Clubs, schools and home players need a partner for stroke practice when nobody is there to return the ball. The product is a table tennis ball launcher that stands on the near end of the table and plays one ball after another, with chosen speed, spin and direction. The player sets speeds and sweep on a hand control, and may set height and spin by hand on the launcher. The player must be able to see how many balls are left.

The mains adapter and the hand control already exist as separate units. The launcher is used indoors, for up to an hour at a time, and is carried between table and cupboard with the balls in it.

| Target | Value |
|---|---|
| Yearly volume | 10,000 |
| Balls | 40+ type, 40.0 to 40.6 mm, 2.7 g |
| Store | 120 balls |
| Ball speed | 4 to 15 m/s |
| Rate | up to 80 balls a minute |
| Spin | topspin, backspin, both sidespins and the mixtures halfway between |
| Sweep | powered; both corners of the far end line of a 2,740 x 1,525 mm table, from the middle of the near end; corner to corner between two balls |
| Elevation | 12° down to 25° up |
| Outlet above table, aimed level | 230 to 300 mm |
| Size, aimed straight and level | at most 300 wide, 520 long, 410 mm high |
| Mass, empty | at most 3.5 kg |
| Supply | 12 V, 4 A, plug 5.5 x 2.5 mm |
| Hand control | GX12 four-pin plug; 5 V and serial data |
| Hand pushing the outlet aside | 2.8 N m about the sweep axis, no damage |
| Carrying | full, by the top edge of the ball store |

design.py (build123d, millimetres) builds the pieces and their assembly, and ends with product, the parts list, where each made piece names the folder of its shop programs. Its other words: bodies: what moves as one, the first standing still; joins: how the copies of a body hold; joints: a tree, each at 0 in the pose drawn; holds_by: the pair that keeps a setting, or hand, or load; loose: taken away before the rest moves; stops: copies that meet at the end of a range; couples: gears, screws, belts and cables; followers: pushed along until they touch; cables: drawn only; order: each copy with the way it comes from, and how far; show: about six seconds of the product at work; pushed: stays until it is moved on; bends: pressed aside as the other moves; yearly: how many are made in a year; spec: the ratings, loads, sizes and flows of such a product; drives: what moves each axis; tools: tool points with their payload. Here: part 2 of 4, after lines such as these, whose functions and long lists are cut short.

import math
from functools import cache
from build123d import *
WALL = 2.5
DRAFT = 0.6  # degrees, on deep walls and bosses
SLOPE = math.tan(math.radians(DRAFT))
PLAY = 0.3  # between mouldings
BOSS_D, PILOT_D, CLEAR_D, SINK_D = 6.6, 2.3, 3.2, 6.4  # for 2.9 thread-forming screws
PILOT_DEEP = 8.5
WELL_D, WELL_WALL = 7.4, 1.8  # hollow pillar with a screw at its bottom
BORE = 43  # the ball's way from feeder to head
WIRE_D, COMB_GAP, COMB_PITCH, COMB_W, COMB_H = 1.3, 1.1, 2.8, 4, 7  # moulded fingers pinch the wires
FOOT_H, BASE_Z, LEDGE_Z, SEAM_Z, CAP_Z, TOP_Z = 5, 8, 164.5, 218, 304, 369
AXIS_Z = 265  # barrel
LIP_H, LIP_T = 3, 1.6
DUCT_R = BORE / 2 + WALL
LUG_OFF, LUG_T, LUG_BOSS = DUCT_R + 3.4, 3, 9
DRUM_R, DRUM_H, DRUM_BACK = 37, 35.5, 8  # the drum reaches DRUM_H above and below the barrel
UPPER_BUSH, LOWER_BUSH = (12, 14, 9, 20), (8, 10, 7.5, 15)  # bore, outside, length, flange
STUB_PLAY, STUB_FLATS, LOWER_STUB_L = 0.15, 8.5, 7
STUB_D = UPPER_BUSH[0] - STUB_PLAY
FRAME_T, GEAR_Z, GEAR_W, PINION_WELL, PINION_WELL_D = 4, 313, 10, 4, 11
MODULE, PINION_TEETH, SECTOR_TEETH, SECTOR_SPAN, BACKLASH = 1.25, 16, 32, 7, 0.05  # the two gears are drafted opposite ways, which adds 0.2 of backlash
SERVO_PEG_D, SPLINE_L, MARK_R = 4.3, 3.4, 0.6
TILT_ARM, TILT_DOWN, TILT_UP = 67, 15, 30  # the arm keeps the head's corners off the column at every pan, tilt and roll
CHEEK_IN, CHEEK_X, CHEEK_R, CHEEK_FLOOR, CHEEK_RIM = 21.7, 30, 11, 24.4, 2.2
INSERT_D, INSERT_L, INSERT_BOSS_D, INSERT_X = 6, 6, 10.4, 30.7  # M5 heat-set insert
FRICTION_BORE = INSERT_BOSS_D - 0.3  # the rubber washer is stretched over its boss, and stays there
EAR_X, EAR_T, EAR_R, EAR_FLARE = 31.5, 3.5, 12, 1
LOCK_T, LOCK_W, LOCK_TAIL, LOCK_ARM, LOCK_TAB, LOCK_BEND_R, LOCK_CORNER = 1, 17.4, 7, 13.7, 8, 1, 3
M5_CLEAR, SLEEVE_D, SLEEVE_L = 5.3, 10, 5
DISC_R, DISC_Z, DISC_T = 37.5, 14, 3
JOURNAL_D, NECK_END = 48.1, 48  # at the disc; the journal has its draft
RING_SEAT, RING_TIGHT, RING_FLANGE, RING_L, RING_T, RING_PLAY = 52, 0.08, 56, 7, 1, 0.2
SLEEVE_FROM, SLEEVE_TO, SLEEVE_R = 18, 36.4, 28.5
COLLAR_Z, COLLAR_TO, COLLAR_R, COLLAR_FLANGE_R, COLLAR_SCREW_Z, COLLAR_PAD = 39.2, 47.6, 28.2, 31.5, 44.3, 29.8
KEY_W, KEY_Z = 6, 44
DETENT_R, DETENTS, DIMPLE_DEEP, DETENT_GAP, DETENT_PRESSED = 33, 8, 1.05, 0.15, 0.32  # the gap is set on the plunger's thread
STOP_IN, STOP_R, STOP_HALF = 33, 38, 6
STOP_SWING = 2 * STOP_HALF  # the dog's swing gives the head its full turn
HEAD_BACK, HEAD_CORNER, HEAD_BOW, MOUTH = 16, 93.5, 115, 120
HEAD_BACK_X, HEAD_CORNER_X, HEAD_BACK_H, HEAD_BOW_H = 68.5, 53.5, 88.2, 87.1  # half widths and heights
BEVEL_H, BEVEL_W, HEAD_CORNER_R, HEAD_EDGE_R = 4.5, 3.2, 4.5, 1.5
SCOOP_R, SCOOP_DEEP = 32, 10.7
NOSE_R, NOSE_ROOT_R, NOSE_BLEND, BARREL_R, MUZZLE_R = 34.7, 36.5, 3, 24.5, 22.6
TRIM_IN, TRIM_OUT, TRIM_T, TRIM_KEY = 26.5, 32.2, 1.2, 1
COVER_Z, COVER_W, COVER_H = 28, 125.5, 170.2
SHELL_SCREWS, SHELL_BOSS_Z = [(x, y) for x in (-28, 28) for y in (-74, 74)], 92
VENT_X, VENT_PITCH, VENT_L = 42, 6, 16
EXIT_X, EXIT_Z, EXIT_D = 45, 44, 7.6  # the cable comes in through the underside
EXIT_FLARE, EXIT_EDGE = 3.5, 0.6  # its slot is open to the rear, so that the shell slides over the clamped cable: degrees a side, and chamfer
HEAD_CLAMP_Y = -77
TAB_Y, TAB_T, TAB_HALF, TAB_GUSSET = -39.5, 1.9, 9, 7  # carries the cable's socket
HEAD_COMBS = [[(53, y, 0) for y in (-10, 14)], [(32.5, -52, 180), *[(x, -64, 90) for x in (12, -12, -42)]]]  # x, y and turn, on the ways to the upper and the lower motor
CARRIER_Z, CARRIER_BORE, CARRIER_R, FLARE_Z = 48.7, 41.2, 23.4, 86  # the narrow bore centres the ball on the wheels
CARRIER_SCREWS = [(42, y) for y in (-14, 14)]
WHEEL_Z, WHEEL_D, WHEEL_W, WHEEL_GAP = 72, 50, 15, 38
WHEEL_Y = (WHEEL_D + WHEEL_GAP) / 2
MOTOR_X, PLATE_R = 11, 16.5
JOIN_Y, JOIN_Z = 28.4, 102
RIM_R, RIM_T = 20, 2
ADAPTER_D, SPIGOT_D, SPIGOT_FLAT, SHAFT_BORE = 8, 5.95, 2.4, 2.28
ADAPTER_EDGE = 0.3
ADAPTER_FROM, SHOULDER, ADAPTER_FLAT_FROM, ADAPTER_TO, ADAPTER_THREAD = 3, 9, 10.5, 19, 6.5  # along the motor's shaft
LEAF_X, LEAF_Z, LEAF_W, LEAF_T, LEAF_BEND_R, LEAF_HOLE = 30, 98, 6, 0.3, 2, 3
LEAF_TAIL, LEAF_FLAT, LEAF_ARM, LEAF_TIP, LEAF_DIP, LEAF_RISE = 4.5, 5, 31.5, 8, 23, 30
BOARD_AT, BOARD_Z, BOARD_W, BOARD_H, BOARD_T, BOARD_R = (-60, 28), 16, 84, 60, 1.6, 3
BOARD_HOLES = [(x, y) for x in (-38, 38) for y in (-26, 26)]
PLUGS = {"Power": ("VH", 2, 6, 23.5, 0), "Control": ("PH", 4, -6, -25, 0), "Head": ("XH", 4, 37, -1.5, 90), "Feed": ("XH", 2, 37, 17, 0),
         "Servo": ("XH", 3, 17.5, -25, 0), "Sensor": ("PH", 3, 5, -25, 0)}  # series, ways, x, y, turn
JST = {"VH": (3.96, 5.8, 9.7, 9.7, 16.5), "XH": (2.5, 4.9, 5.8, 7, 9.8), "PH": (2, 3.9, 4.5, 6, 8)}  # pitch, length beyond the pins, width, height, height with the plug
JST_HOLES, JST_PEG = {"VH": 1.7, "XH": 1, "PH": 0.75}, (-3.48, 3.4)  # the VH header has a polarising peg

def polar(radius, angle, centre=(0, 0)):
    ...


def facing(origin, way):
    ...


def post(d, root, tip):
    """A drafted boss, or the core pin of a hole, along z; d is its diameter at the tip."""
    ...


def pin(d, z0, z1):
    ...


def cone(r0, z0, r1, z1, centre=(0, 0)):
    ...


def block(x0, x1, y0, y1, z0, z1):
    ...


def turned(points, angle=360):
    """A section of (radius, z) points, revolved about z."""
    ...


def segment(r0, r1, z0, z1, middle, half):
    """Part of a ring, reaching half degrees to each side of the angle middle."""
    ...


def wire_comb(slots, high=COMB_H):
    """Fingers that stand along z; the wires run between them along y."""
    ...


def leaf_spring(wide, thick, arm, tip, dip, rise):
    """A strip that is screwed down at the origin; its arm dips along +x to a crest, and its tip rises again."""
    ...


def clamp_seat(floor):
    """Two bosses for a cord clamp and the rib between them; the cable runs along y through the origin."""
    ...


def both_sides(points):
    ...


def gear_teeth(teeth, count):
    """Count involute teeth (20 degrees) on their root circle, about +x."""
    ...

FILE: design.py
def timing_mark(radius):
    """The two gears' dimples face each other when the head looks straight ahead."""
    return cone(0, GEAR_W - MARK_R, MARK_R, GEAR_W, (radius, 0))


def spline_plan(play=0):
    """The servo's 25-tooth spline, with V flanks."""
    pitch = 360 / HOBBY_SERVO_TEETH
    tooth = (HOBBY_SERVO_ROOT, -0.36), (HOBBY_SERVO_SPLINE, -0.08), (HOBBY_SERVO_SPLINE, 0.08), (HOBBY_SERVO_ROOT, 0.36)
    with BuildSketch() as plan:
        Polygon(*[polar((d + play) / 2, (k + part) * pitch) for k in range(HOBBY_SERVO_TEETH) for d, part in tooth], align=None)
    return plan.sketch


def make_pan_sector():
    teeth, root = gear_teeth(SECTOR_TEETH, SECTOR_SPAN)
    span = 180 * SECTOR_SPAN / SECTOR_TEETH
    with BuildPart() as sector:
        with BuildSketch():
            Polygon((0, -6), polar(root + 4, -span), (2 * root, 0), polar(root + 4, span), (0, 6), align=None)
            Circle(root, mode=Mode.INTERSECT)
            Circle(8.5)
            add(teeth)
        extrude(amount=GEAR_W, taper=DRAFT)
        with BuildSketch():  # keyed on the bracket's stub
            Circle(STUB_D / 2 + 0.12)
            Rectangle(STUB_FLATS + 0.2, STUB_D + 1, mode=Mode.INTERSECT)
        extrude(amount=GEAR_W - 2, taper=DRAFT, mode=Mode.SUBTRACT)
        add(pin(4.5, 0, GEAR_W), mode=Mode.SUBTRACT)
        with BuildSketch():  # cored out
            Polygon((7.5, -4), polar(root - 3.2, 10 - span), (root - 3.2, 0), polar(root - 3.2, span - 10), (7.5, 4), align=None)
        extrude(amount=GEAR_W - 2.5, taper=1, mode=Mode.SUBTRACT)
        add(timing_mark(root - 1.2), mode=Mode.SUBTRACT)
    return sector.part


def make_pan_pinion():
    teeth, root = gear_teeth(PINION_TEETH, PINION_TEETH)
    floor = GEAR_W + 0.2 - HOBBY_SERVO_SH
    with BuildPart() as pinion:
        with BuildSketch(Plane.XY.offset(GEAR_W)):
            Circle(root)
            add(teeth)
        extrude(amount=-GEAR_W, taper=DRAFT)
        extrude(Pos(0, 0, floor) * spline_plan(0.04), amount=SPLINE_L, mode=Mode.SUBTRACT)
        add(pin(HOBBY_SERVO_SPLINE + 0.3, floor + SPLINE_L, GEAR_W), mode=Mode.SUBTRACT)
        add(timing_mark(root - 1.1), mode=Mode.SUBTRACT)
        add(pin(CLEAR_D, 0, GEAR_W), mode=Mode.SUBTRACT)
        add(post(PINION_WELL_D, 0, PINION_WELL), mode=Mode.SUBTRACT)
        add(turned([(4.7, GEAR_W), (4.8, PINION_WELL + 2.4), (6.1, PINION_WELL + 2.4), (6.2, GEAR_W)]), mode=Mode.SUBTRACT)  # cored out
    return pinion.part


# ======== Pan bracket and neck
STUB_TOP = GEAR_Z + GEAR_W - 2 - AXIS_Z
LOWER_SHOULDER = SEAM_Z + 1 - AXIS_Z


def drum_room(wall):
    """The hollow behind the drum's front."""
    r, high = DRUM_R - wall, DRUM_H - wall
    with BuildPart() as room:
        with BuildSketch(Plane.XZ):
            with BuildLine():
                arc = ThreePointArc(polar(r, 1), (0, r), polar(r, 179))
                Polyline(arc @ 1, (-r - 0.2, -DRUM_BACK - 1), (r + 0.2, -DRUM_BACK - 1), arc @ 0)
            make_face()
        extrude(amount=DRUM_H, both=True)
        with BuildSketch(Plane.YZ):
            Polygon(*both_sides([(high + 10 * SLOPE, -10), (high - 40 * SLOPE, 40)]), align=None)
        extrude(amount=50, both=True, mode=Mode.INTERSECT)
    return room.part


def bracket_pipe():
    return post(2 * DUCT_R, 20, TILT_ARM)


def bracket_bore(grow=0):
    mouth = BORE / 2 + (TILT_ARM - 5) * SLOPE + grow
    return turned([(0, 0), (mouth + 1, 0), (mouth + 1, 2), (mouth, 5), (BORE / 2 + grow, TILT_ARM), (0, TILT_ARM)])


def cheek_cores():
    """Hollows in the right cheek's outer face: along the arm, whose two ribs also hold the lock plate's tab, and round the insert's boss."""
    inner = CHEEK_R - CHEEK_RIM
    with BuildPart() as cores:
        with BuildSketch(Plane.YZ.offset(CHEEK_IN)) as arm:
            with Locations((0, TILT_ARM)):
                Rectangle(2 * inner, TILT_ARM - 18, align=(Align.CENTER, Align.MAX))
                Circle(CHEEK_R + 0.1, mode=Mode.SUBTRACT)
            fillet(arm.vertices().group_by(Axis.Y)[-1], 0.8)
        extrude(amount=CHEEK_X - CHEEK_IN + 1, taper=-DRAFT)
        add(bracket_pipe(), mode=Mode.SUBTRACT)
        Cylinder(DRUM_R, 2 * DRUM_H, rotation=(90, 0, 0), mode=Mode.SUBTRACT)
        with BuildSketch(Plane.YZ.offset(CHEEK_FLOOR)):
            with Locations((0, TILT_ARM)):
                Circle(inner)
                Circle(INSERT_BOSS_D / 2 + 0.1, mode=Mode.SUBTRACT)
        extrude(amount=CHEEK_X - CHEEK_FLOOR + 1, taper=-DRAFT)
    return cores.part


def pivot_webs():
    """These tie the drum's lid and floor to the barrel, behind the two stubs."""
    with BuildPart() as webs:
        with BuildSketch(Plane.XY.offset(5)):
            Rectangle(1.8, 2 * DRUM_H)
        extrude(amount=DRUM_R - 5, taper=-DRAFT)
    return webs.part


def make_pan_bracket():
    with BuildPart() as bracket:
        Cylinder(DRUM_R, 2 * DRUM_H + 2, rotation=(90, 0, 0))
        with BuildSketch(Plane.YZ):
            Polygon(*both_sides([(DRUM_H - DRUM_BACK * SLOPE, -DRUM_BACK), (DRUM_H, 0), (DRUM_H - 40 * SLOPE, 40)]), align=None)
        extrude(amount=50, both=True, mode=Mode.INTERSECT)
        with BuildSketch(Plane.YZ):  # cheeks for the tilt axis
            with BuildLine():
                arc = CenterArc((0, TILT_ARM), CHEEK_R, 1, 178)
                Polyline(arc @ 1, (-CHEEK_R - 0.5, 18), (CHEEK_R + 0.5, 18), arc @ 0)
            make_face()
        extrude(amount=CHEEK_X, both=True)
        add(bracket_pipe())
        with BuildSketch(Plane.YZ), Locations((0, TILT_ARM)):  # mitred against the neck, so that the bore stays whole at both tilt stops
            Polygon((0, 0), polar(30, -TILT_UP / 2), (30, CHEEK_R + 1), (-30, CHEEK_R + 1), polar(30, 180 + TILT_DOWN / 2), align=None)
        extrude(amount=CHEEK_IN, both=True, mode=Mode.SUBTRACT)
        add(drum_room(WALL) - post(2 * DUCT_R, DRUM_R, 2) - pivot_webs(), mode=Mode.SUBTRACT)
        add(bracket_bore(), mode=Mode.SUBTRACT)
        with PolarLocations(0, 2):
            add(cheek_cores(), mode=Mode.SUBTRACT)
        with Locations(facing((0, 0, TILT_ARM), (1, 0, 0)), facing((0, 0, TILT_ARM), (-1, 0, 0))):  # the boss stands proud, as the friction washer's seat
            add(pin(INSERT_BOSS_D, CHEEK_X - 1, INSERT_X))
            add(pin(INSERT_D, INSERT_X - INSERT_L, INSERT_X), mode=Mode.SUBTRACT)
            add(pin(M5_CLEAR, BORE / 2 - 1, INSERT_X), mode=Mode.SUBTRACT)
        with Locations(Rot(-90, 0, 0)):  # pivots
            stub, end = (LOWER_BUSH[0] - STUB_PLAY) / 2, LOWER_SHOULDER - LOWER_STUB_L
            add(turned([(0, DRUM_H - 1), (7.5, DRUM_H - 1), (7.5, CAP_Z - 1.5 - AXIS_Z), (STUB_D / 2, CAP_Z - 1.5 - AXIS_Z), (STUB_D / 2, STUB_TOP - 0.5), (STUB_D / 2 - 0.5, STUB_TOP), (0, STUB_TOP)]))
            add(turned([(0, end), (stub - 0.5, end), (stub, end + 0.5), (stub, LOWER_SHOULDER), (stub + 1.7, LOWER_SHOULDER), (stub + 1.7, 1 - DRUM_H), (0, 1 - DRUM_H)]))
            add(post(2.9, STUB_TOP, DRUM_H - WALL - 0.5), mode=Mode.SUBTRACT)  # for the sector's 4.2 screw
            add(post(3.4, end, -DRUM_H - 1), mode=Mode.SUBTRACT)
        for z0 in (-STUB_FLATS / 2 - 3, STUB_FLATS / 2):  # flats that carry the sector
            add(block(-STUB_D, STUB_D, GEAR_Z - AXIS_Z - 0.2, STUB_TOP, z0, z0 + 3), mode=Mode.SUBTRACT)
    return bracket.part


def journal_d(z):
    return JOURNAL_D - 2 * (z - DISC_Z - DISC_T) * SLOPE


def neck_fork():
    with BuildPart() as fork:
        with BuildSketch(Plane.YZ):
            with BuildLine():
                arc = CenterArc((0, 0), EAR_R, 182, 176)
                Polyline(arc @ 1, (EAR_R + 0.5, DISC_Z), (-EAR_R - 0.5, DISC_Z), arc @ 0)
            make_face()
        extrude(amount=EAR_X + EAR_T, both=True)
        with BuildSketch(Plane.XZ):
            flare = 2.5 - EAR_R  # leads the ears over cheek and friction washer
            Polygon(*both_sides([(EAR_X + 2 * EAR_FLARE, flare - 5), *[(EAR_X - z * SLOPE, z) for z in (flare, CHEEK_R + 0.5)]]), align=None)
        extrude(amount=20, both=True, mode=Mode.SUBTRACT)
    return fork.part


def neck_holes():
    """The cross holes: tilt axis, and the tips of the collar's screws."""
    right, left = Rot(0, 90, 0), Rot(0, -90, 0)
    return [right * pin(M5_CLEAR, EAR_X - 1, 50), left * pin(SLEEVE_D + 0.2, EAR_X - 1, 50),
            *[Pos(0, 0, COLLAR_SCREW_Z) * way * pin(3.1, BORE / 2 - 1, 50) for way in (right, left)]]


def make_neck():
    front = DISC_Z + DISC_T
    with BuildPart() as neck:
        add(turned([(0, 0), (JOURNAL_D / 2, 0), (JOURNAL_D / 2 + 0.15, DISC_Z), (DISC_R, DISC_Z), (DISC_R, front), (JOURNAL_D / 2, front),
                    (journal_d(NECK_END) / 2, NECK_END - 0.6), (journal_d(NECK_END) / 2 - 0.6, NECK_END), (0, NECK_END)]))
        with BuildSketch(Plane.YZ):  # the slanted ends are the tilt stops
            Polygon((0, 0), polar(30, TILT_UP / 2), (30, -1), (-30, -1), polar(30, 180 - TILT_DOWN / 2), align=None)
        extrude(amount=26, both=True, mode=Mode.SUBTRACT)
        Cylinder(CHEEK_R + PLAY, JOURNAL_D + 2, rotation=(0, 90, 0), mode=Mode.SUBTRACT)  # saddle: pushed home on the cheeks, it lines up the holes
        add(neck_fork())
        with BuildSketch(Plane.XY.offset(KEY_Z - 0.2)):  # notches for the collar's keys
            Rectangle(KEY_W + PLAY, JOURNAL_D + 2)
        extrude(amount=NECK_END - KEY_Z + 1, taper=-DRAFT, mode=Mode.SUBTRACT)
        add(post(BORE, -1, NECK_END), mode=Mode.SUBTRACT)
        add(neck_holes(), mode=Mode.SUBTRACT)
        with PolarLocations(DETENT_R, DETENTS):
            add(cone(0, front - DIMPLE_DEEP, DIMPLE_DEEP, front), mode=Mode.SUBTRACT)
    return neck.part


def make_friction_washer():
    with BuildPart() as washer:
        with BuildSketch():
            Circle(CHEEK_R)
            Circle(FRICTION_BORE / 2, mode=Mode.SUBTRACT)
        extrude(amount=EAR_X - CHEEK_X)
    return washer.part


def make_lock_plate():
    """Lies between knob and ear with its tab in the bracket, so that the ear can't turn the knob."""
    with BuildPart() as plate:
        with BuildSketch(Plane.XZ):
            with BuildLine():
                FilletPolyline((-LOCK_TAIL, LOCK_T / 2), (LOCK_ARM, LOCK_T / 2), (LOCK_ARM, -LOCK_TAB), radius=LOCK_BEND_R + LOCK_T / 2)
            trace(line_width=LOCK_T)
        extrude(amount=LOCK_W / 2, both=True)
        chamfer(plate.edges().filter_by(Axis.Z).group_by(Axis.X)[0], LOCK_CORNER)
        add(pin(M5_CLEAR, -1, 2), mode=Mode.SUBTRACT)
    return plate.part


# ======== Roll bearing
RING_OD = RING_SEAT + RING_TIGHT
RING_SMALL_OD = RING_OD - 2 * (RING_L - RING_T) * SLOPE


def ring_bores(front):
    """At the flange and at the small end: each ring follows the journal's draft where it runs."""
    flange, way = (SLEEVE_TO + RING_T, -1) if front else (SLEEVE_FROM - RING_T, 1)
    return [round(journal_d(z) + RING_PLAY, 2) for z in (flange, flange + way * RING_L)]


def roll_ring(front):
    (bore, small_bore), small = (d / 2 for d in ring_bores(front)), RING_SMALL_OD / 2
    with BuildPart() as ring:
        add(turned([(bore, 0), (RING_FLANGE / 2, 0), (RING_FLANGE / 2, RING_T), (RING_OD / 2, RING_T), (small, RING_L - 0.5), (small - 0.5, RING_L),
                    (small_bore + 0.3, RING_L), (small_bore, RING_L - 0.3)]))
    return ring.part


def make_roll_ring():
    return roll_ring(front=False)


def make_front_roll_ring():
    return roll_ring(front=True)


def make_roll_collar():
    bore, flange = journal_d(COLLAR_TO) / 2 + 0.2, COLLAR_Z + 2
    with BuildPart() as collar:
        add(turned([(bore + 0.5, COLLAR_Z), (COLLAR_FLANGE_R, COLLAR_Z), (COLLAR_FLANGE_R, flange), (COLLAR_R + 0.1, flange), (COLLAR_R, COLLAR_TO),
                    (bore, COLLAR_TO), (bore + 0.09, COLLAR_Z + 0.5)]))
        add(segment(COLLAR_R - 1, STOP_R, COLLAR_Z, flange + 1, 90, STOP_HALF))  # meets the stop dog
        with BuildSketch(Plane.XY.offset(COLLAR_TO)):  # two keys take the stop's torque into the neck
            with PolarLocations(BORE / 2 + PLAY, 2, 90):
                Rectangle(4, KEY_W, align=(Align.MIN, Align.CENTER))
        extrude(amount=KEY_Z - COLLAR_TO, taper=DRAFT)
        with BuildSketch(Plane.XY.offset(flange)):  # pads for the screws, whose tips stand in the neck
            with PolarLocations(COLLAR_PAD, 2):
                Rectangle(3, BOSS_D + 0.4, align=(Align.MAX, Align.CENTER))
        extrude(amount=COLLAR_TO - flange, taper=DRAFT)
        with Locations(facing((0, 0, COLLAR_SCREW_Z), (1, 0, 0)), facing((0, 0, COLLAR_SCREW_Z), (-1, 0, 0))):
            add(pin(PILOT_D, 20, COLLAR_PAD), mode=Mode.SUBTRACT)
    return collar.part


def make_stop_dog():
    z0, z1, bore = COVER_Z + WALL + 0.2, COLLAR_Z - 0.3, SLEEVE_R + 0.35
    with BuildPart() as dog:
        add(turned([(bore + 0.1, z0), (bore + 2.1, z0), (bore + 2, z1), (bore, z1)]))
        with BuildSketch(Plane.XY.offset(z0)):
            Polygon(polar(bore + 1, 270 - STOP_HALF), polar(STOP_R, 270 - STOP_HALF), polar(STOP_R, 270 + STOP_HALF), polar(bore + 1, 270 + STOP_HALF), align=None)
        extrude(amount=COLLAR_Z + 3 - z0, taper=DRAFT)
        add(post(2 * STOP_IN, z1 + 5, z1), mode=Mode.SUBTRACT)
        with BuildSketch(Plane.XY.offset(z0)):  # cored out
            with Locations((0, -STOP_IN - 0.3)):
                Rectangle(3, 4.6)
        extrude(amount=z1 - z0 - 2, taper=1, mode=Mode.SUBTRACT)
    return dog.part


# ======== Head
def head_height(z):
    return HEAD_BACK_H + (HEAD_BOW_H - HEAD_BACK_H) * (z - HEAD_BACK) / (HEAD_BOW - HEAD_BACK)


@cache
def head_body(inset=0):
    """Tapered sides, bowed front and bevelled ends, with the outlet boss; drawn in by inset."""
    back = HEAD_BACK - 6
    wide = HEAD_BACK_X + 6 * (HEAD_BACK_X - HEAD_CORNER_X) / (HEAD_CORNER - HEAD_BACK)
    with BuildPart() as body:
        with BuildSketch(Plane.XZ) as plan:
            with BuildLine():
                arc = ThreePointArc((HEAD_CORNER_X, HEAD_CORNER), (0, HEAD_BOW), (-HEAD_CORNER_X, HEAD_CORNER))
                Polyline(arc @ 1, (-wide, back), (wide, back), arc @ 0)
            make_face()
            if inset:
                offset(amount=-inset, kind=Kind.INTERSECTION)
            fillet(plan.vertices().group_by(Axis.Y, tol_digits=2)[-1], HEAD_CORNER_R - 0.4 * inset)
        extrude(amount=100, both=True)
        with BuildSketch(Plane.YZ):
            Polygon(*both_sides([(head_height(z) - inset, z) for z in (0, MOUTH)]), align=None)
        extrude(amount=100, both=True, mode=Mode.INTERSECT)
        for end in (0, -1):
            face = body.faces().sort_by(Axis.Y)[end]
            chamfer(face.edges().sort_by(Axis.Z)[1:], BEVEL_W - 0.4 * inset, BEVEL_H - 0.56 * inset, reference=face)
        if not inset:
            fillet(body.edges().filter_by(lambda e: e.center().Z > HEAD_BACK and e.bounding_box().size.Y < 2 and abs(e.center().Y) > 80), HEAD_EDGE_R)
        add(cone(NOSE_ROOT_R - inset, HEAD_CORNER + 4, NOSE_R - inset, MOUTH - 1.3 * inset))
        if not inset:
            fillet(body.faces().sort_by(Axis.Z)[-1].edges(), HEAD_EDGE_R)
            fillet(body.edges().filter_by(lambda e: e.geom_type == GeomType.BSPLINE and abs(e.center().Y) < 50), NOSE_BLEND)
        split(bisect_by=Plane.XY.offset(HEAD_BACK - bool(inset)))
    return body.part


def head_scoops():
    """Finger room at the tilt knob, on both sides."""
    scoop = turned([(0, HEAD_BACK_X - 8), (SCOOP_R, HEAD_BACK_X - 8), (SCOOP_R, HEAD_BACK_X - 2.2), (SCOOP_R + 3.2, HEAD_BACK_X + 1), (0, HEAD_BACK_X + 1)])
    return [Pos(0, 0, HEAD_BACK + SCOOP_DEEP - SCOOP_R) * Rot(0, side * 90, 0) * scoop for side in (-1, 1)]


HEAD_SLOPE = (HEAD_BACK_H - HEAD_BOW_H) / (HEAD_BOW - HEAD_BACK)
CABLE_EXIT = Plane((EXIT_X, -head_height(EXIT_Z), EXIT_Z), x_dir=(0, HEAD_SLOPE, 1), z_dir=(0, -1, HEAD_SLOPE))


def cable_slot(wider=0):
    """On the shell's underside: round at the cable, and widening from there out of the rear edge."""
    radius = EXIT_D / 2 + wider
    side = polar(radius, 90 - EXIT_FLARE)
    mouth = polar(EXIT_Z, 180 - EXIT_FLARE, side)
    with BuildSketch(CABLE_EXIT) as slot:
        with BuildLine():
            flanks = Polyline(side, mouth, (mouth[0], -mouth[1]), (side[0], -side[1]))
            ThreePointArc(flanks @ 1, (radius, 0), flanks @ 0)
        make_face()
    return slot.sketch


def trim_plan(play):
    with BuildSketch() as plan:
        Circle(TRIM_OUT + play)
        Circle(TRIM_IN - play, mode=Mode.SUBTRACT)
        with Locations((0, -TRIM_OUT)):
            Rectangle(TRIM_KEY - 2 * play, 3 - 2 * play, mode=Mode.SUBTRACT)
    return plan.sketch


def make_head_shell():
    with BuildPart() as shell:
        add(head_body())
        add(head_body(WALL) - [Pos(x, y) * post(BOSS_D, HEAD_BOW, SHELL_BOSS_Z) for x, y in SHELL_SCREWS], mode=Mode.SUBTRACT)
        add(post(2 * BARREL_R + 4.6, MOUTH - 2, MOUTH - 11))  # socket for the barrel
        add(turned([(0, MOUTH - 11), (BARREL_R + 0.9, MOUTH - 11), (BARREL_R + 0.27, MOUTH - 10), (BARREL_R + 0.15, MOUTH), (0, MOUTH)]), mode=Mode.SUBTRACT)
        with Locations(*SHELL_SCREWS):
            add(post(PILOT_D - 0.1, SHELL_BOSS_Z, SHELL_BOSS_Z + 14), mode=Mode.SUBTRACT)
        extrude(Pos(0, 0, MOUTH) * trim_plan(0.1), amount=TRIM_T, dir=(0, 0, -1), mode=Mode.SUBTRACT)
        add(head_scoops(), mode=Mode.SUBTRACT)
        extrude(cable_slot(), amount=WALL + 1, both=True, mode=Mode.SUBTRACT)
        underside = shell.faces().sort_by(Axis.Y)[0]
        chamfer(underside.edges().filter_by(lambda e: abs(e.center().X - EXIT_X) < EXIT_D and e.center().Z < EXIT_Z + EXIT_D), EXIT_EDGE)
    return shell.part


def make_outlet_ring():
    with BuildPart() as ring:
        extrude(trim_plan(0), amount=TRIM_T)
    return ring.part


def cover_well():
    return post(WELL_D, COVER_Z, SHELL_BOSS_Z - WALL)


def socket_tab():
    """The wired socket drops into its slot, which holds the flats. Both gussets stand on the plug's side: the nut's side is free for a spanner."""
    inside, half = COVER_Z + WALL, TAB_T / 2 + (EXIT_Z - COVER_Z - WALL) * SLOPE
    with BuildPart() as tab:
        with BuildSketch(Plane.XY.offset(inside)):
            with Locations((EXIT_X, TAB_Y)):
                Rectangle(2 * TAB_HALF, 2 * half)
                with GridLocations(2 * (TAB_HALF - half), 1, 2, 1):
                    Rectangle(2 * half, TAB_GUSSET, align=(Align.CENTER, Align.MAX))
        extrude(amount=EXIT_Z + 6 - inside, taper=DRAFT)
        with BuildSketch(Plane.XZ.offset(-TAB_Y)):
            with Locations((EXIT_X, EXIT_Z)):
                Circle(SNAP_SOCKET_THREAD / 2 + 0.1)
                Rectangle(SNAP_SOCKET_THREAD + 1, 10, align=(Align.CENTER, Align.MIN))
                with Locations((0, -5)):
                    Trapezoid(SNAP_SOCKET_FLATS + 0.1, 15, 90 + DRAFT, align=(Align.CENTER, Align.MIN), mode=Mode.INTERSECT)
        extrude(amount=2, both=True, mode=Mode.SUBTRACT)
    return tab.part


def make_head_back():
    inside, seat = COVER_Z + WALL, RING_SEAT / 2
    with BuildPart() as cover:
        with BuildSketch(Plane.XY.offset(COVER_Z)):
            RectangleRounded(COVER_W, COVER_H, 7)
            with Locations((VENT_X, WHEEL_Y), (-VENT_X, WHEEL_Y), (-VENT_X, -WHEEL_Y)), GridLocations(1, VENT_PITCH, 1, 4):
                SlotOverall(VENT_L, 2.5, mode=Mode.SUBTRACT)
        extrude(amount=WALL)
        with BuildSketch(Plane.XY.offset(inside)):  # ribs
            RectangleRounded(COVER_W - 3, COVER_H - 3, 5.5)
            RectangleRounded(COVER_W - 3 - 2 * LIP_T, COVER_H - 3 - 2 * LIP_T, 5.5 - LIP_T, mode=Mode.SUBTRACT)
            with GridLocations(2 * SHELL_SCREWS[-1][0], 1, 2, 1):
                Rectangle(LIP_T, COVER_H - 4)
            Circle(STOP_R + 2, mode=Mode.SUBTRACT)
        extrude(amount=LIP_H)
        add(post(2 * SLEEVE_R, COVER_Z, SLEEVE_FROM))
        add(post(2 * SLEEVE_R, inside, SLEEVE_TO))
        with Locations((0, DETENT_R)):
            add(post(9.6, COVER_Z, SLEEVE_FROM))
            add(pin(BALL_PLUNGER_D, SLEEVE_FROM, inside), mode=Mode.SUBTRACT)  # M5, for the ball plunger
        add(turned([(0, SLEEVE_FROM), (seat, SLEEVE_FROM), (seat - 0.1, COVER_Z), (seat, SLEEVE_TO), (0, SLEEVE_TO)]), mode=Mode.SUBTRACT)
        for side in (-1, 1):  # the dog swings between these
            add(segment(SLEEVE_R + 3.1, STOP_R + 0.5, inside, inside + LIP_H, 270 + side * (STOP_HALF + STOP_SWING + 4), 4))
        with Locations(*[(side * x, y) for x, y in CARRIER_SCREWS for side in (-1, 1)]):
            add(post(BOSS_D, inside, CARRIER_Z))
            add(post(PILOT_D, CARRIER_Z, CARRIER_Z - PILOT_DEEP), mode=Mode.SUBTRACT)
            add(post(3.4, COVER_Z, CARRIER_Z - PILOT_DEEP), mode=Mode.SUBTRACT)
        add(socket_tab())
        with Locations((EXIT_X, HEAD_CLAMP_Y, EXIT_Z)):
            add(clamp_seat(inside - EXIT_Z))
        with Locations(*[Location((x, y, inside), turn) for way in HEAD_COMBS for x, y, turn in way]):  # these keep the motors' wires away from the wheels
            add(wire_comb(1))
        with Locations(*SHELL_SCREWS):
            add(post(WELL_D + 2 * WELL_WALL, inside, SHELL_BOSS_Z))
            add(cover_well(), mode=Mode.SUBTRACT)
            add(pin(CLEAR_D, inside, SHELL_BOSS_Z), mode=Mode.SUBTRACT)
    return cover.part

def wheel_windows():
    with BuildPart() as windows:
        with BuildSketch(Plane.YZ):
            with Locations((0, WHEEL_Z)):
                Rectangle(2 * (WHEEL_Y + PLATE_R + 3), 2 * PLATE_R + 4)
        extrude(amount=MOTOR_X - WALL, taper=1)
    return windows.part


def motor_plate(inset):
    with BuildSketch(Plane.YZ) as plan:
        with Locations((WHEEL_Y, WHEEL_Z)):
            Circle(PLATE_R - inset)
            Rectangle(WHEEL_Y - 10, 2 * (PLATE_R - inset), align=(Align.MAX, Align.CENTER))
    return plan.sketch


def barrel_bore(grow=0):
    wall = [(BORE / 2 + 0.3, CARRIER_Z), (CARRIER_BORE / 2, CARRIER_Z + 3), (CARRIER_BORE / 2, FLARE_Z), (MUZZLE_R, MOUTH - 0.5), (MUZZLE_R + 0.5, MOUTH)]
    return turned([(0, CARRIER_Z), *[(r + grow, z) for r, z in wall], (0, MOUTH)])


def make_wheel_carrier():
    """Half of the barrel, on the +x side, with the plate for the upper motor; the other half is the same, turned over."""
    lug_x, lug_y = CARRIER_SCREWS[-1][0] + 5, CARRIER_SCREWS[-1][1] + 5
    with BuildPart() as carrier:
        add(turned([(0, CARRIER_Z), (CARRIER_R, CARRIER_Z), (CARRIER_R, FLARE_Z), (BARREL_R, MOUTH - 12), (BARREL_R, MOUTH - 0.5), (BARREL_R - 0.5, MOUTH), (0, MOUTH)], 180).rotate(Axis.Z, -90))
        add(wheel_windows(), mode=Mode.SUBTRACT)
        with BuildSketch(Plane.YZ.offset(MOTOR_X - WALL - 0.5)):  # the other half's wheel comes off this way
            with Locations((0.6 - WHEEL_GAP / 2, WHEEL_Z)):
                Rectangle(10, 2 * PLATE_R + 2, align=(Align.MAX, Align.CENTER))
        extrude(amount=9, taper=-1, mode=Mode.SUBTRACT)
        add(extrude(Pos(MOTOR_X - WALL, 0) * motor_plate(0), amount=12, dir=(1, 0, 0), taper=DRAFT, mode=Mode.PRIVATE)
            - extrude(Pos(MOTOR_X, 0) * motor_plate(2.3), amount=12, dir=(1, 0, 0), taper=-DRAFT, mode=Mode.PRIVATE))
        with BuildSketch(Plane.XY.offset(CARRIER_Z)) as lug:  # foot on the head's back
            Polygon(*[(x, side * y) for side, row in ((-1, 1), (1, -1)) for x, y in ((12, lug_y + 1), (lug_x, lug_y))[::row]], align=None)
            fillet(lug.vertices().group_by(Axis.X)[-1], 4)
            with Locations(*CARRIER_SCREWS):
                Circle(CLEAR_D / 2, mode=Mode.SUBTRACT)
        extrude(amount=4)
        with Locations(Location((CARRIER_SCREWS[0][0], 0, CARRIER_Z + WALL), (0, DRAFT, 0))):
            add(block(-32, 10, -30, 30, 0, 3) - pin(2 * CARRIER_R, -1, 4).moved(Rot(0, -DRAFT, 0) * Pos(-CARRIER_SCREWS[0][0], 0)), mode=Mode.SUBTRACT)
        for y, high, hole in ((JOIN_Y, LUG_T, CLEAR_D), (-JOIN_Y, LUG_BOSS, PILOT_D)):  # these join the halves
            with BuildSketch(Plane.YZ):
                with Locations((y, JOIN_Z)):
                    Circle(BOSS_D / 2)
                    with Locations((-math.copysign(3.5, y), 0)):
                        Rectangle(7, 3)
                    Circle(hole / 2, mode=Mode.SUBTRACT)
            extrude(amount=high, taper=DRAFT)
        with Locations(facing((0, 0, LEAF_Z), (1, 0, 0))):
            add(post(BOSS_D, 20, LEAF_X))
            add(post(PILOT_D, LEAF_X, CARRIER_R - 0.6), mode=Mode.SUBTRACT)
        add(barrel_bore(), mode=Mode.SUBTRACT)
        with BuildSketch(Plane.YZ.offset(20)):  # the retaining leaf dips in here
            with Locations((0, WHEEL_Z - 2)):
                RectangleRounded(LEAF_W + 1.2, 32, 1)
        extrude(amount=6, taper=-1, mode=Mode.SUBTRACT)
        with Locations(facing((MOTOR_X, WHEEL_Y, WHEEL_Z), (-1, 0, 0))):
            add(pin(DC_MOTOR_BOSS + 0.1, 0, WALL), mode=Mode.SUBTRACT)
        with Locations(*[facing((MOTOR_X, WHEEL_Y + y, WHEEL_Z), (-1, 0, 0)) for y in DC_MOTOR_SCREWS]):
            add(pin(2.8, 0, WALL), mode=Mode.SUBTRACT)
    return carrier.part


def make_retaining_leaf():
    return leaf_spring(LEAF_W, LEAF_T, LEAF_ARM, LEAF_TIP, LEAF_DIP, LEAF_RISE)


# ======== Wheels; their own z runs along the motor's shaft from its face
TREAD_FROM, TREAD_TO = MOTOR_X - WHEEL_W / 2, MOTOR_X + WHEEL_W / 2
HUB_TO = ADAPTER_TO + 0.2


def rim_outline():
    return [(RIM_R - 0.1, TREAD_FROM), (RIM_R, MOTOR_X - 1), (RIM_R + 1, MOTOR_X - 0.8), (RIM_R + 1, MOTOR_X + 0.8), (RIM_R, MOTOR_X + 1), (RIM_R - 0.1, TREAD_TO)]


def make_wheel_rim():
    inner, web = RIM_R - RIM_T, (MOTOR_X - 1, MOTOR_X + 1)
    with BuildPart() as rim:
        add(turned([(0, SHOULDER), (5.2, SHOULDER), (5.3, web[0]), (inner - 0.1, web[0]), (inner, TREAD_FROM), *rim_outline(), (inner, TREAD_TO), (inner - 0.1, web[1]),
                    (5.3, web[1]), (5.2, HUB_TO), (0, HUB_TO)]))
        with BuildSketch(Plane.XY.offset(HUB_TO)):  # D bore, snug at its outer end
            Circle(SPIGOT_D / 2)
            split(bisect_by=Plane.YZ.offset(SPIGOT_FLAT), keep=Keep.BOTTOM)
        extrude(amount=HUB_TO - SHOULDER, dir=(0, 0, -1), taper=-DRAFT, mode=Mode.SUBTRACT)
        add(pin(SPIGOT_D + 0.25, SHOULDER, ADAPTER_FLAT_FROM + 0.5), mode=Mode.SUBTRACT)
    return rim.part


def make_wheel_tyre():
    tread = WHEEL_D / 2
    with BuildPart() as tyre:
        add(turned([*rim_outline()[::-1], (tread - 0.8, TREAD_FROM), (tread - 0.1, TREAD_FROM + 0.8), (tread, MOTOR_X), (tread - 0.1, TREAD_TO - 0.8), (tread - 0.8, TREAD_TO)]))
    return tyre.part


def make_wheel_adapter():
    body, spigot, edge = ADAPTER_D / 2 - 0.1, SPIGOT_D / 2, ADAPTER_EDGE
    thread, drilled = ADAPTER_TO - ADAPTER_THREAD, ADAPTER_TO - ADAPTER_THREAD - 1
    with BuildPart() as adapter:
        add(turned([(SHAFT_BORE / 2, ADAPTER_FROM), (body - edge, ADAPTER_FROM), (body, ADAPTER_FROM + edge), (body, SHOULDER), (spigot, SHOULDER), (spigot, ADAPTER_TO - edge),
                    (spigot - edge, ADAPTER_TO), (1.5, ADAPTER_TO), (1.5, thread), (1.25, thread), (1.25, drilled), (SHAFT_BORE / 2, drilled - 0.07)]))
        add(block(SPIGOT_FLAT, 5, -5, 5, ADAPTER_FLAT_FROM, ADAPTER_TO), mode=Mode.SUBTRACT)  # drives the rim
    return adapter.part


def make_main_board():
    with BuildPart() as board:
        with BuildSketch():
            RectangleRounded(BOARD_W, BOARD_H, BOARD_R)
            with Locations(*BOARD_HOLES):
                Circle(CLEAR_D / 2, mode=Mode.SUBTRACT)
            for series, ways, x, y, turn in PLUGS.values():
                with Locations(Location((x, y), turn)), GridLocations(JST[series][0], 1, ways, 1):
                    Circle(JST_HOLES[series] / 2, mode=Mode.SUBTRACT)
            with Locations(PLUGS["Power"][2:4]), Locations(JST_PEG):
                Circle(0.7, mode=Mode.SUBTRACT)
        extrude(amount=BOARD_T)
    return board.part


# ======== Bought units
DC_MOTOR_D = 27.7  # can diameter
DC_MOTOR_FLATS = []  # thickness over the can's flats; none if it is round
DC_MOTOR_BODY = 37.8  # length of the can and its end cap
DC_MOTOR_CAP = 5.5  # length of the end cap
DC_MOTOR_TABS = 5  # length of the terminals behind it
DC_MOTOR_SHAFT = 2.3  # shaft diameter, round
DC_MOTOR_SHAFT_L = 12  # shaft's end from the front
DC_MOTOR_BOSS = 10  # boss round the shaft, diameter
DC_MOTOR_BOSS_H = 2  # boss height
DC_MOTOR_SCREWS = [-8, 8]  # threads in the front from the middle, along x; none if it is clamped
DC_MOTOR_THREAD = 2.5  # their thread
DC_MOTOR_VENTS = []  # cooling windows in the can, height; none if closed


def dc_motor_helper(width, top, length):
    with BuildSketch(Plane.XY.offset(top)) as outline:
        Circle(width / 2)
        for flats in DC_MOTOR_FLATS:
            Rectangle(width + 1, flats + width - DC_MOTOR_D, mode=Mode.INTERSECT)
    return extrude(outline.sketch, -length)


def make_dc_motor_motor():
    top = Align.CENTER, Align.CENTER, Align.MAX
    with BuildPart() as motor:
        add(dc_motor_helper(DC_MOTOR_D, 0, DC_MOTOR_BODY - DC_MOTOR_CAP))
        fillet(motor.faces().sort_by(Axis.Z)[-1].edges(), 0.9)  # the can is drawn from sheet
        add(dc_motor_helper(DC_MOTOR_D - 1, DC_MOTOR_CAP - DC_MOTOR_BODY, DC_MOTOR_CAP))  # plastic end cap
        Cylinder(DC_MOTOR_BOSS / 2, DC_MOTOR_BOSS_H, align=(Align.CENTER, Align.CENTER, Align.MIN))
        Cylinder(DC_MOTOR_SHAFT / 2 + 0.02, 2 * DC_MOTOR_BOSS_H + 2, mode=Mode.SUBTRACT)
        with Locations((0, 0, -DC_MOTOR_BODY)):
            Cylinder(DC_MOTOR_BOSS / 2, DC_MOTOR_TABS / 2, align=top)  # rear bearing
        with Locations((-DC_MOTOR_D * 0.33, 0, -DC_MOTOR_BODY), (DC_MOTOR_D * 0.33, 0, -DC_MOTOR_BODY)):
            Box(0.4, DC_MOTOR_D * 0.1, DC_MOTOR_TABS, align=top)  # terminals
        for x in DC_MOTOR_SCREWS:
            with Locations((x, 0, 0)):
                Cylinder(DC_MOTOR_THREAD / 2, 6, mode=Mode.SUBTRACT)
        for high in DC_MOTOR_VENTS:
            with Locations((0, DC_MOTOR_D / 2, -high), (0, -DC_MOTOR_D / 2, -high)):
                Box(DC_MOTOR_D * 0.35, 4, high, mode=Mode.SUBTRACT)
    return motor.part


def make_dc_motor_shaft():
    with BuildPart() as shaft:
        with Locations((0, 0, -DC_MOTOR_BOSS_H - 0.9)):
            Cylinder(DC_MOTOR_SHAFT / 2, DC_MOTOR_SHAFT_L + DC_MOTOR_BOSS_H + 0.9, align=(Align.CENTER, Align.CENTER, Align.MIN))
        chamfer(shaft.edges().group_by(Axis.Z)[-1], 0.2)
    return shaft.part


GEAR_MOTOR_SPUR_D = 37  # gearbox diameter
GEAR_MOTOR_SPUR_GEARS = 26.5  # gearbox length
GEAR_MOTOR_SPUR_CAN = 34.5  # motor diameter
GEAR_MOTOR_SPUR_CAN_L = 30.8  # motor length behind the gearbox
GEAR_MOTOR_SPUR_OFF = 7  # shaft from the gearbox's middle
GEAR_MOTOR_SPUR_SHAFT = 6  # shaft diameter
GEAR_MOTOR_SPUR_FLAT = 5.5  # shaft over its flat
GEAR_MOTOR_SPUR_SHAFT_L = 21  # shaft's end from the front
GEAR_MOTOR_SPUR_FLAT_L = 12  # length of the flat
GEAR_MOTOR_SPUR_BOSS = 12  # boss round the shaft, diameter
GEAR_MOTOR_SPUR_BOSS_H = 6  # boss height
GEAR_MOTOR_SPUR_RING = 31  # circle of the six M3 threads, diameter
GEAR_MOTOR_SPUR_ENCODER = 0  # length of the encoder, 0 without


def make_gear_motor_spur_motor():
    end = -GEAR_MOTOR_SPUR_GEARS - GEAR_MOTOR_SPUR_CAN_L
    top = Align.CENTER, Align.CENTER, Align.MAX
    with BuildPart() as motor:
        with Locations((0, -GEAR_MOTOR_SPUR_OFF, 0)):
            Cylinder(GEAR_MOTOR_SPUR_D / 2, 3, align=top)  # front plate
            Cylinder(GEAR_MOTOR_SPUR_D / 2 - 0.3, GEAR_MOTOR_SPUR_GEARS, align=top)
            with Locations((0, 0, 1 - GEAR_MOTOR_SPUR_GEARS)):
                Cylinder(GEAR_MOTOR_SPUR_D / 2, 1, align=top)
            with Locations((0, 0, -GEAR_MOTOR_SPUR_GEARS)):
                Cylinder(GEAR_MOTOR_SPUR_CAN / 2, GEAR_MOTOR_SPUR_CAN_L, align=top)
            with PolarLocations(GEAR_MOTOR_SPUR_RING / 2, 6, 30):
                Cylinder(1.5, 6, mode=Mode.SUBTRACT)
        fillet(motor.edges().filter_by(GeomType.CIRCLE).group_by(Axis.Z)[0], 2)
        Cylinder(GEAR_MOTOR_SPUR_BOSS / 2, GEAR_MOTOR_SPUR_BOSS_H, align=(Align.CENTER, Align.CENTER, Align.MIN))
        Cylinder(GEAR_MOTOR_SPUR_SHAFT / 2 + 0.03, 2 * GEAR_MOTOR_SPUR_BOSS_H, mode=Mode.SUBTRACT)
        with Locations((0, -GEAR_MOTOR_SPUR_OFF, end)):
            Cylinder(5, 2.5, align=top)  # rear bearing
        with Locations((-11, -GEAR_MOTOR_SPUR_OFF, end), (11, -GEAR_MOTOR_SPUR_OFF, end)):
            Box(0.5, 3, 6, align=top)  # terminals
        if GEAR_MOTOR_SPUR_ENCODER:
            with Locations((0, -GEAR_MOTOR_SPUR_OFF, end - 2.5)):
                Cylinder(GEAR_MOTOR_SPUR_CAN / 2 - 1, 1.6, align=top)  # its board, on the rear bearing and terminals
                Cylinder(7, GEAR_MOTOR_SPUR_ENCODER - 2.5, align=top)  # magnet on the motor's rear shaft
                with Locations((0, -11, 0)):
                    Box(15, 6, 7, align=top)  # plug for six wires
    return motor.part


def make_gear_motor_spur_shaft():
    with BuildPart() as shaft:
        with Locations((0, 0, -GEAR_MOTOR_SPUR_BOSS_H + 0.1)):
            Cylinder(GEAR_MOTOR_SPUR_SHAFT / 2, GEAR_MOTOR_SPUR_SHAFT_L + GEAR_MOTOR_SPUR_BOSS_H - 0.1, align=(Align.CENTER, Align.CENTER, Align.MIN))
        chamfer(shaft.edges().group_by(Axis.Z)[-1], 0.5)
        with Locations((0, GEAR_MOTOR_SPUR_FLAT - GEAR_MOTOR_SPUR_SHAFT / 2, GEAR_MOTOR_SPUR_SHAFT_L - GEAR_MOTOR_SPUR_FLAT_L)):
            Box(GEAR_MOTOR_SPUR_SHAFT, GEAR_MOTOR_SPUR_SHAFT, GEAR_MOTOR_SPUR_FLAT_L, align=(Align.CENTER, Align.MIN, Align.MIN), mode=Mode.SUBTRACT)
    return shaft.part


HOBBY_SERVO_CL = 40.4  # case length
HOBBY_SERVO_W = 20  # case width
HOBBY_SERVO_EARS = 54.5  # length over the ears
HOBBY_SERVO_ET = 2.5  # ear thickness
HOBBY_SERVO_HX = 49.5  # pitch of the ear holes along the case
HOBBY_SERVO_HY = 10  # pitch of the ear holes across the case; 0 if one hole an ear
HOBBY_SERVO_HOLE = 4.4  # ear hole
HOBBY_SERVO_UP = 10  # case top above the ears' underside
HOBBY_SERVO_DOWN = 26.7  # case bottom below the ears' underside
HOBBY_SERVO_AX = 10.1  # output's axis from the nearer end of the case
HOBBY_SERVO_BOSS = 13  # collar round the output, diameter
HOBBY_SERVO_BH = 1.6  # collar's height
HOBBY_SERVO_GEAR = 10  # second round cover beside the collar, diameter
HOBBY_SERVO_SPLINE = 5.9  # output spline's outer diameter
HOBBY_SERVO_ROOT = 5.3  # its root diameter
HOBBY_SERVO_TEETH = 25  # spline teeth
HOBBY_SERVO_SH = 3.8  # spline's height above the collar
HOBBY_SERVO_SCREW = 3  # horn screw's thread


def make_hobby_servo_case():
    mid = HOBBY_SERVO_AX - HOBBY_SERVO_CL / 2
    with BuildPart() as case:
        with Locations((mid, 0, (HOBBY_SERVO_UP - HOBBY_SERVO_DOWN) / 2)):
            Box(HOBBY_SERVO_CL, HOBBY_SERVO_W, HOBBY_SERVO_UP + HOBBY_SERVO_DOWN)
        fillet(case.edges().filter_by(Axis.Z), HOBBY_SERVO_W * 0.05)
        for z in (HOBBY_SERVO_UP - 0.28 * (HOBBY_SERVO_UP + HOBBY_SERVO_DOWN) * 0.5, 0.25 * HOBBY_SERVO_UP - 0.75 * HOBBY_SERVO_DOWN):  # seams between lid, middle and floor
            with BuildSketch(Plane.XY.offset(z)):
                with Locations((mid, 0)):
                    Rectangle(HOBBY_SERVO_CL + 1, HOBBY_SERVO_W + 1)
                    Rectangle(HOBBY_SERVO_CL - 0.5, HOBBY_SERVO_W - 0.5, mode=Mode.SUBTRACT)
            extrude(amount=0.25, mode=Mode.SUBTRACT)
        with BuildSketch():
            with Locations((mid, 0)):
                RectangleRounded(HOBBY_SERVO_EARS, HOBBY_SERVO_W, HOBBY_SERVO_W * 0.08)
                with Locations(*[(x, y) for x in (-HOBBY_SERVO_HX / 2, HOBBY_SERVO_HX / 2) for y in (-HOBBY_SERVO_HY / 2, HOBBY_SERVO_HY / 2)]):
                    Circle(HOBBY_SERVO_HOLE / 2, mode=Mode.SUBTRACT)
        extrude(amount=HOBBY_SERVO_ET)
        with Locations((0, 0, HOBBY_SERVO_UP + HOBBY_SERVO_BH / 2)):
            Cylinder(HOBBY_SERVO_BOSS / 2, HOBBY_SERVO_BH)
        with Locations((-HOBBY_SERVO_BOSS / 2 - HOBBY_SERVO_GEAR * 0.15, 0, HOBBY_SERVO_UP + HOBBY_SERVO_BH / 2)):
            Cylinder(HOBBY_SERVO_GEAR / 2, HOBBY_SERVO_BH)
        with Locations((0, 0, HOBBY_SERVO_UP + HOBBY_SERVO_BH)):
            Hole(HOBBY_SERVO_SPLINE / 2 + 0.2, 2)
        with Locations((HOBBY_SERVO_AX, 0, 4 - HOBBY_SERVO_DOWN)):
            Box(3, 3 * WIRE_D + 0.6, WIRE_D + 0.6, mode=Mode.SUBTRACT)  # where the lead comes out
    return case.part


def make_hobby_servo_output():
    low, top = HOBBY_SERVO_UP + HOBBY_SERVO_BH - 2, HOBBY_SERVO_UP + HOBBY_SERVO_BH + HOBBY_SERVO_SH
    with BuildPart() as output:
        add(pin(HOBBY_SERVO_SPLINE, low, top - SPLINE_L - 0.1))
        extrude(Pos(0, 0, top) * spline_plan(), amount=SPLINE_L + 0.1, dir=(0, 0, -1))
        with Locations((0, 0, top)):
            Hole(HOBBY_SERVO_SCREW / 2, HOBBY_SERVO_SH + 1)
    return output.part


BALL_PLUNGER_D = 5  # thread, M
BALL_PLUNGER_L = 12  # body length, without the nose
BALL_PLUNGER_NOSE = 3  # ball diameter
BALL_PLUNGER_S = 0.9  # stroke; the nose stands out as far
BALL_PLUNGER_SLOT = 0.8  # screwdriver slot's width; 0 with a hexagon socket
BALL_PLUNGER_HEX = 0  # hexagon socket across flats; 0 with a slot
BALL_PLUNGER_DEEP = 0.9  # depth of the slot or socket


def make_ball_plunger_body():
    r = BALL_PLUNGER_NOSE / 2
    lip = 0.12 * r
    mouth = math.sqrt(r * r - max(0, r - BALL_PLUNGER_S - lip) ** 2) + 0.02
    with BuildPart() as body:
        with Locations((0, 0, -BALL_PLUNGER_L / 2)):
            Cylinder(BALL_PLUNGER_D / 2, BALL_PLUNGER_L)
        chamfer(body.edges().filter_by(GeomType.CIRCLE), 0.08 * BALL_PLUNGER_D)
        with Locations((0, 0, -lip / 2)):
            Cylinder(mouth, lip, mode=Mode.SUBTRACT)  # rolled in, keeps the ball
        with Locations((0, 0, -lip - 0.3 * BALL_PLUNGER_L)):
            Cylinder(r + 0.05, 0.6 * BALL_PLUNGER_L, mode=Mode.SUBTRACT)  # room for the spring
        if BALL_PLUNGER_SLOT:
            with Locations((0, 0, BALL_PLUNGER_DEEP / 2 - BALL_PLUNGER_L)):
                Box(2 * BALL_PLUNGER_D, BALL_PLUNGER_SLOT, BALL_PLUNGER_DEEP, mode=Mode.SUBTRACT)
        else:
            with BuildSketch(Plane.XY.offset(-BALL_PLUNGER_L)):
                RegularPolygon(BALL_PLUNGER_HEX / 2, 6, major_radius=False)
            extrude(amount=BALL_PLUNGER_DEEP, mode=Mode.SUBTRACT)
    return body.part


def make_ball_plunger_ball():
    with BuildPart() as ball:
        with Locations((0, 0, BALL_PLUNGER_S - BALL_PLUNGER_NOSE / 2)):
            Sphere(BALL_PLUNGER_NOSE / 2)
    return ball.part


DC_PANEL_SOCKET_PIN = 2.45  # centre pin
DC_PANEL_SOCKET_MOUTH = 6.3  # opening for the plug
DC_PANEL_SOCKET_FLANGE = 13.8  # flange diameter
DC_PANEL_SOCKET_FLANGE_H = 2  # flange height
DC_PANEL_SOCKET_NECK = 12  # major diameter of the neck's thread
DC_PANEL_SOCKET_FLATS = 11  # across the neck's two flats
DC_PANEL_SOCKET_LEN = 14  # neck length behind the panel's front
DC_PANEL_SOCKET_DEEP = 10  # depth that the plug enters
DC_PANEL_SOCKET_PANEL = 2  # panel thickness as drawn
DC_PANEL_SOCKET_NUT = 14  # nut, across flats
DC_PANEL_SOCKET_NUT_H = 4.3  # nut height
DC_PANEL_SOCKET_TAGS = [[0, 0], [0, -4], [0, 4]]  # solder tags, as [x, y]: centre pin, sleeve, switch
DC_PANEL_SOCKET_TAG = [2.2, 0.4, 4.5]  # tag: width, thickness, length


def make_dc_panel_socket_body():
    with BuildPart() as body:
        Cylinder(DC_PANEL_SOCKET_NECK / 2, DC_PANEL_SOCKET_LEN, align=(Align.CENTER, Align.CENTER, Align.MAX))
        Box(DC_PANEL_SOCKET_NECK, DC_PANEL_SOCKET_FLATS, 2 * DC_PANEL_SOCKET_LEN, mode=Mode.INTERSECT)  # two flats keep it from turning
        Cylinder(DC_PANEL_SOCKET_FLANGE / 2, DC_PANEL_SOCKET_FLANGE_H, align=(Align.CENTER, Align.CENTER, Align.MIN))
        chamfer(body.edges().group_by(Axis.Z)[-1], 0.5)
        with Locations((0, 0, DC_PANEL_SOCKET_FLANGE_H)):
            Cylinder(DC_PANEL_SOCKET_MOUTH / 2, DC_PANEL_SOCKET_DEEP, align=(Align.CENTER, Align.CENTER, Align.MAX), mode=Mode.SUBTRACT)
    return body.part


def make_dc_panel_socket_metal():
    wide, thick, long = DC_PANEL_SOCKET_TAG
    with BuildPart() as metal:
        with Locations((0, 0, DC_PANEL_SOCKET_FLANGE_H - DC_PANEL_SOCKET_DEEP)):
            Cylinder(DC_PANEL_SOCKET_PIN / 2, DC_PANEL_SOCKET_DEEP - 1, align=(Align.CENTER, Align.CENTER, Align.MIN))
        fillet(metal.edges().group_by(Axis.Z)[-1], 0.3 * DC_PANEL_SOCKET_PIN)
        for x, y in DC_PANEL_SOCKET_TAGS:
            with Locations((x, y, -DC_PANEL_SOCKET_LEN - long / 2)):
                Box(wide, thick, long)
            with Locations(Location((x, y, -DC_PANEL_SOCKET_LEN - 0.65 * long), (90, 0, 0))):
                Cylinder(0.28 * wide, 2, mode=Mode.SUBTRACT)  # wire eye
    return metal.part


def make_dc_panel_socket_nut():
    with BuildPart() as nut:
        with BuildSketch(Plane.XY.offset(-DC_PANEL_SOCKET_PANEL)):
            RegularPolygon(DC_PANEL_SOCKET_NUT / 2, 6, major_radius=False, rotation=30)
            Circle(DC_PANEL_SOCKET_NECK / 2 + 0.02, mode=Mode.SUBTRACT)
        extrude(amount=-DC_PANEL_SOCKET_NUT_H)
    return nut.part


CIRCULAR_GX_RING = 4  # pins on the circle
CIRCULAR_GX_MID = 0  # pins in the middle, 0 or 1
CIRCULAR_GX_PC = 5.4  # pins' circle
CIRCULAR_GX_PIND = 1  # pin diameter
CIRCULAR_GX_THREAD = 12  # thread, pitch 1 mm
CIRCULAR_GX_FRONT = 9.5  # from the panel's back to the front end
CIRCULAR_GX_FLANGE = 15  # flange diameter
CIRCULAR_GX_FT = 2  # flange thickness
CIRCULAR_GX_REAR = 12  # diameter behind the flange
CIRCULAR_GX_BACK = 6.5  # from the panel's back to the insert's end
CIRCULAR_GX_CUP = 3.5  # length of the solder cups
CIRCULAR_GX_L = 19.5  # length overall
CIRCULAR_GX_INSIDE = 9.6  # bore for the plug
CIRCULAR_GX_NUT = 14  # nut across flats
CIRCULAR_GX_NUTT = 2  # nut thickness


def make_circular_gx_shell():
    with BuildPart() as shell:
        with BuildSketch(Plane.XY.offset(-CIRCULAR_GX_BACK)):
            Circle(CIRCULAR_GX_REAR / 2)
        extrude(amount=CIRCULAR_GX_BACK)
        with BuildSketch(Plane.XY.offset(-CIRCULAR_GX_FT)):
            Circle(CIRCULAR_GX_FLANGE / 2)
        extrude(amount=CIRCULAR_GX_FT)
        with BuildSketch():
            Circle(CIRCULAR_GX_THREAD / 2)
        extrude(amount=CIRCULAR_GX_FRONT)
        chamfer(shell.faces().sort_by(Axis.Z)[-1].edges(), 0.4)
        Cylinder(CIRCULAR_GX_INSIDE / 2, 3 * CIRCULAR_GX_L, mode=Mode.SUBTRACT)
        with Locations((0, CIRCULAR_GX_INSIDE / 2, 0)):  # the slot for the plug's key
            Box(2.2, 1.2, CIRCULAR_GX_FRONT + 1, align=(Align.CENTER, Align.CENTER, Align.MIN), mode=Mode.SUBTRACT)
    return shell.part


def make_circular_gx_insert():
    with BuildPart() as insert:
        with Locations((0, 0, -CIRCULAR_GX_BACK)):
            Cylinder(CIRCULAR_GX_INSIDE / 2, CIRCULAR_GX_BACK + 1, align=(Align.CENTER, Align.CENTER, Align.MIN))
        with PolarLocations(CIRCULAR_GX_PC / 2, CIRCULAR_GX_RING, start_angle=90 + 180 / CIRCULAR_GX_RING):
            Cylinder(CIRCULAR_GX_PIND / 2, 3 * CIRCULAR_GX_L, mode=Mode.SUBTRACT)
        if CIRCULAR_GX_MID:
            Cylinder(CIRCULAR_GX_PIND / 2 + 0.03, 3 * CIRCULAR_GX_L, mode=Mode.SUBTRACT)
    return insert.part


def make_circular_gx_pins():
    with BuildPart() as pins:
        with BuildSketch(Plane.XY.offset(-CIRCULAR_GX_BACK - CIRCULAR_GX_CUP)) as ends:
            with PolarLocations(CIRCULAR_GX_PC / 2, CIRCULAR_GX_RING, start_angle=90 + 180 / CIRCULAR_GX_RING):
                Circle(CIRCULAR_GX_PIND / 2)
            if CIRCULAR_GX_MID:
                Circle(CIRCULAR_GX_PIND / 2)
        extrude(amount=CIRCULAR_GX_L - 2)
        chamfer(pins.faces().group_by(Axis.Z)[-1].edges(), 0.2 * CIRCULAR_GX_PIND)
        with BuildSketch(Plane.XY.offset(-CIRCULAR_GX_BACK - CIRCULAR_GX_CUP)):  # hollow ends for the solder
            with PolarLocations(CIRCULAR_GX_PC / 2, CIRCULAR_GX_RING, start_angle=90 + 180 / CIRCULAR_GX_RING):
                Circle(0.32 * CIRCULAR_GX_PIND)
            if CIRCULAR_GX_MID:
                Circle(0.32 * CIRCULAR_GX_PIND)
        extrude(amount=CIRCULAR_GX_CUP - 0.5, mode=Mode.SUBTRACT)
    return pins.part


def make_circular_gx_nut():
    with BuildPart() as nut:
        with BuildSketch(Plane.XY.offset(2)):
            RegularPolygon(CIRCULAR_GX_NUT / 2, 6, major_radius=False)
            Circle(CIRCULAR_GX_THREAD / 2 + 0.04, mode=Mode.SUBTRACT)
        extrude(amount=CIRCULAR_GX_NUTT)
    return nut.part


ROCKER_SWITCH_L = 21  # rim length, in front of the panel
ROCKER_SWITCH_W = 15  # rim width
ROCKER_SWITCH_RIM = 2  # rim thickness
ROCKER_SWITCH_CUT_L = 19.2  # cut-out length
ROCKER_SWITCH_CUT_W = 13  # cut-out width
ROCKER_SWITCH_PANEL_MIN = 0.8  # thinnest panel
ROCKER_SWITCH_PANEL_MAX = 2.5  # thickest panel
ROCKER_SWITCH_DEPTH = 12.5  # body depth behind the panel's front, without the tabs
ROCKER_SWITCH_TILT = 10  # tilt of the rocker to either side
ROCKER_SWITCH_TAB_W = 4.8  # width of the push-on tabs
ROCKER_SWITCH_TAB_L = 7.5  # length of the tabs
ROCKER_SWITCH_TABS = [[0, 0], [7, 0]]  # tabs' places, x and y


def make_rocker_switch_housing():
    with BuildPart() as housing:
        with Locations((0, 0, ROCKER_SWITCH_RIM / 2)):
            Box(ROCKER_SWITCH_L, ROCKER_SWITCH_W, ROCKER_SWITCH_RIM)
        fillet(housing.edges().filter_by(Axis.Z), 1)
        chamfer(housing.faces().sort_by(Axis.Z)[-1].edges(), 0.5)
        with Locations((0, 0, -ROCKER_SWITCH_DEPTH / 2)):
            Box(ROCKER_SWITCH_CUT_L - 0.3, ROCKER_SWITCH_CUT_W - 0.3, ROCKER_SWITCH_DEPTH)
        with BuildSketch(Plane.XZ):  # snap wedges at both ends; their slopes take every panel thickness
            end = ROCKER_SWITCH_CUT_L / 2 - 0.2
            Polygon((end, -ROCKER_SWITCH_PANEL_MIN), (end + 0.75, -ROCKER_SWITCH_PANEL_MAX - 0.4), (end, -ROCKER_SWITCH_DEPTH * 0.65), align=None)
            mirror(about=Plane.YZ)
        extrude(amount=ROCKER_SWITCH_CUT_W * 0.22, both=True)
        with Locations((0, 0, -2.5 - ROCKER_SWITCH_L / 10)):  # well for the rocker
            Box(ROCKER_SWITCH_CUT_L - 2.3, ROCKER_SWITCH_CUT_W - 1.7, ROCKER_SWITCH_L, align=(Align.CENTER, Align.CENTER, Align.MIN), mode=Mode.SUBTRACT)
        with Locations(Location((0, 0, ROCKER_SWITCH_RIM / 2), (90, 0, 0))):
            Cylinder(0.65, ROCKER_SWITCH_CUT_W - 0.8, mode=Mode.SUBTRACT)  # the rocker's pivots snap in here
        with Locations(*[(x, y, -ROCKER_SWITCH_DEPTH - ROCKER_SWITCH_TAB_L / 2) for x, y in ROCKER_SWITCH_TABS]):
            Box(0.8, ROCKER_SWITCH_TAB_W, ROCKER_SWITCH_TAB_L)
        with Locations(*[Location((x, y, -ROCKER_SWITCH_DEPTH - ROCKER_SWITCH_TAB_L * 0.6), (0, 90, 0)) for x, y in ROCKER_SWITCH_TABS]):
            Cylinder(ROCKER_SWITCH_TAB_W / 7, 2, mode=Mode.SUBTRACT)
    return housing.part
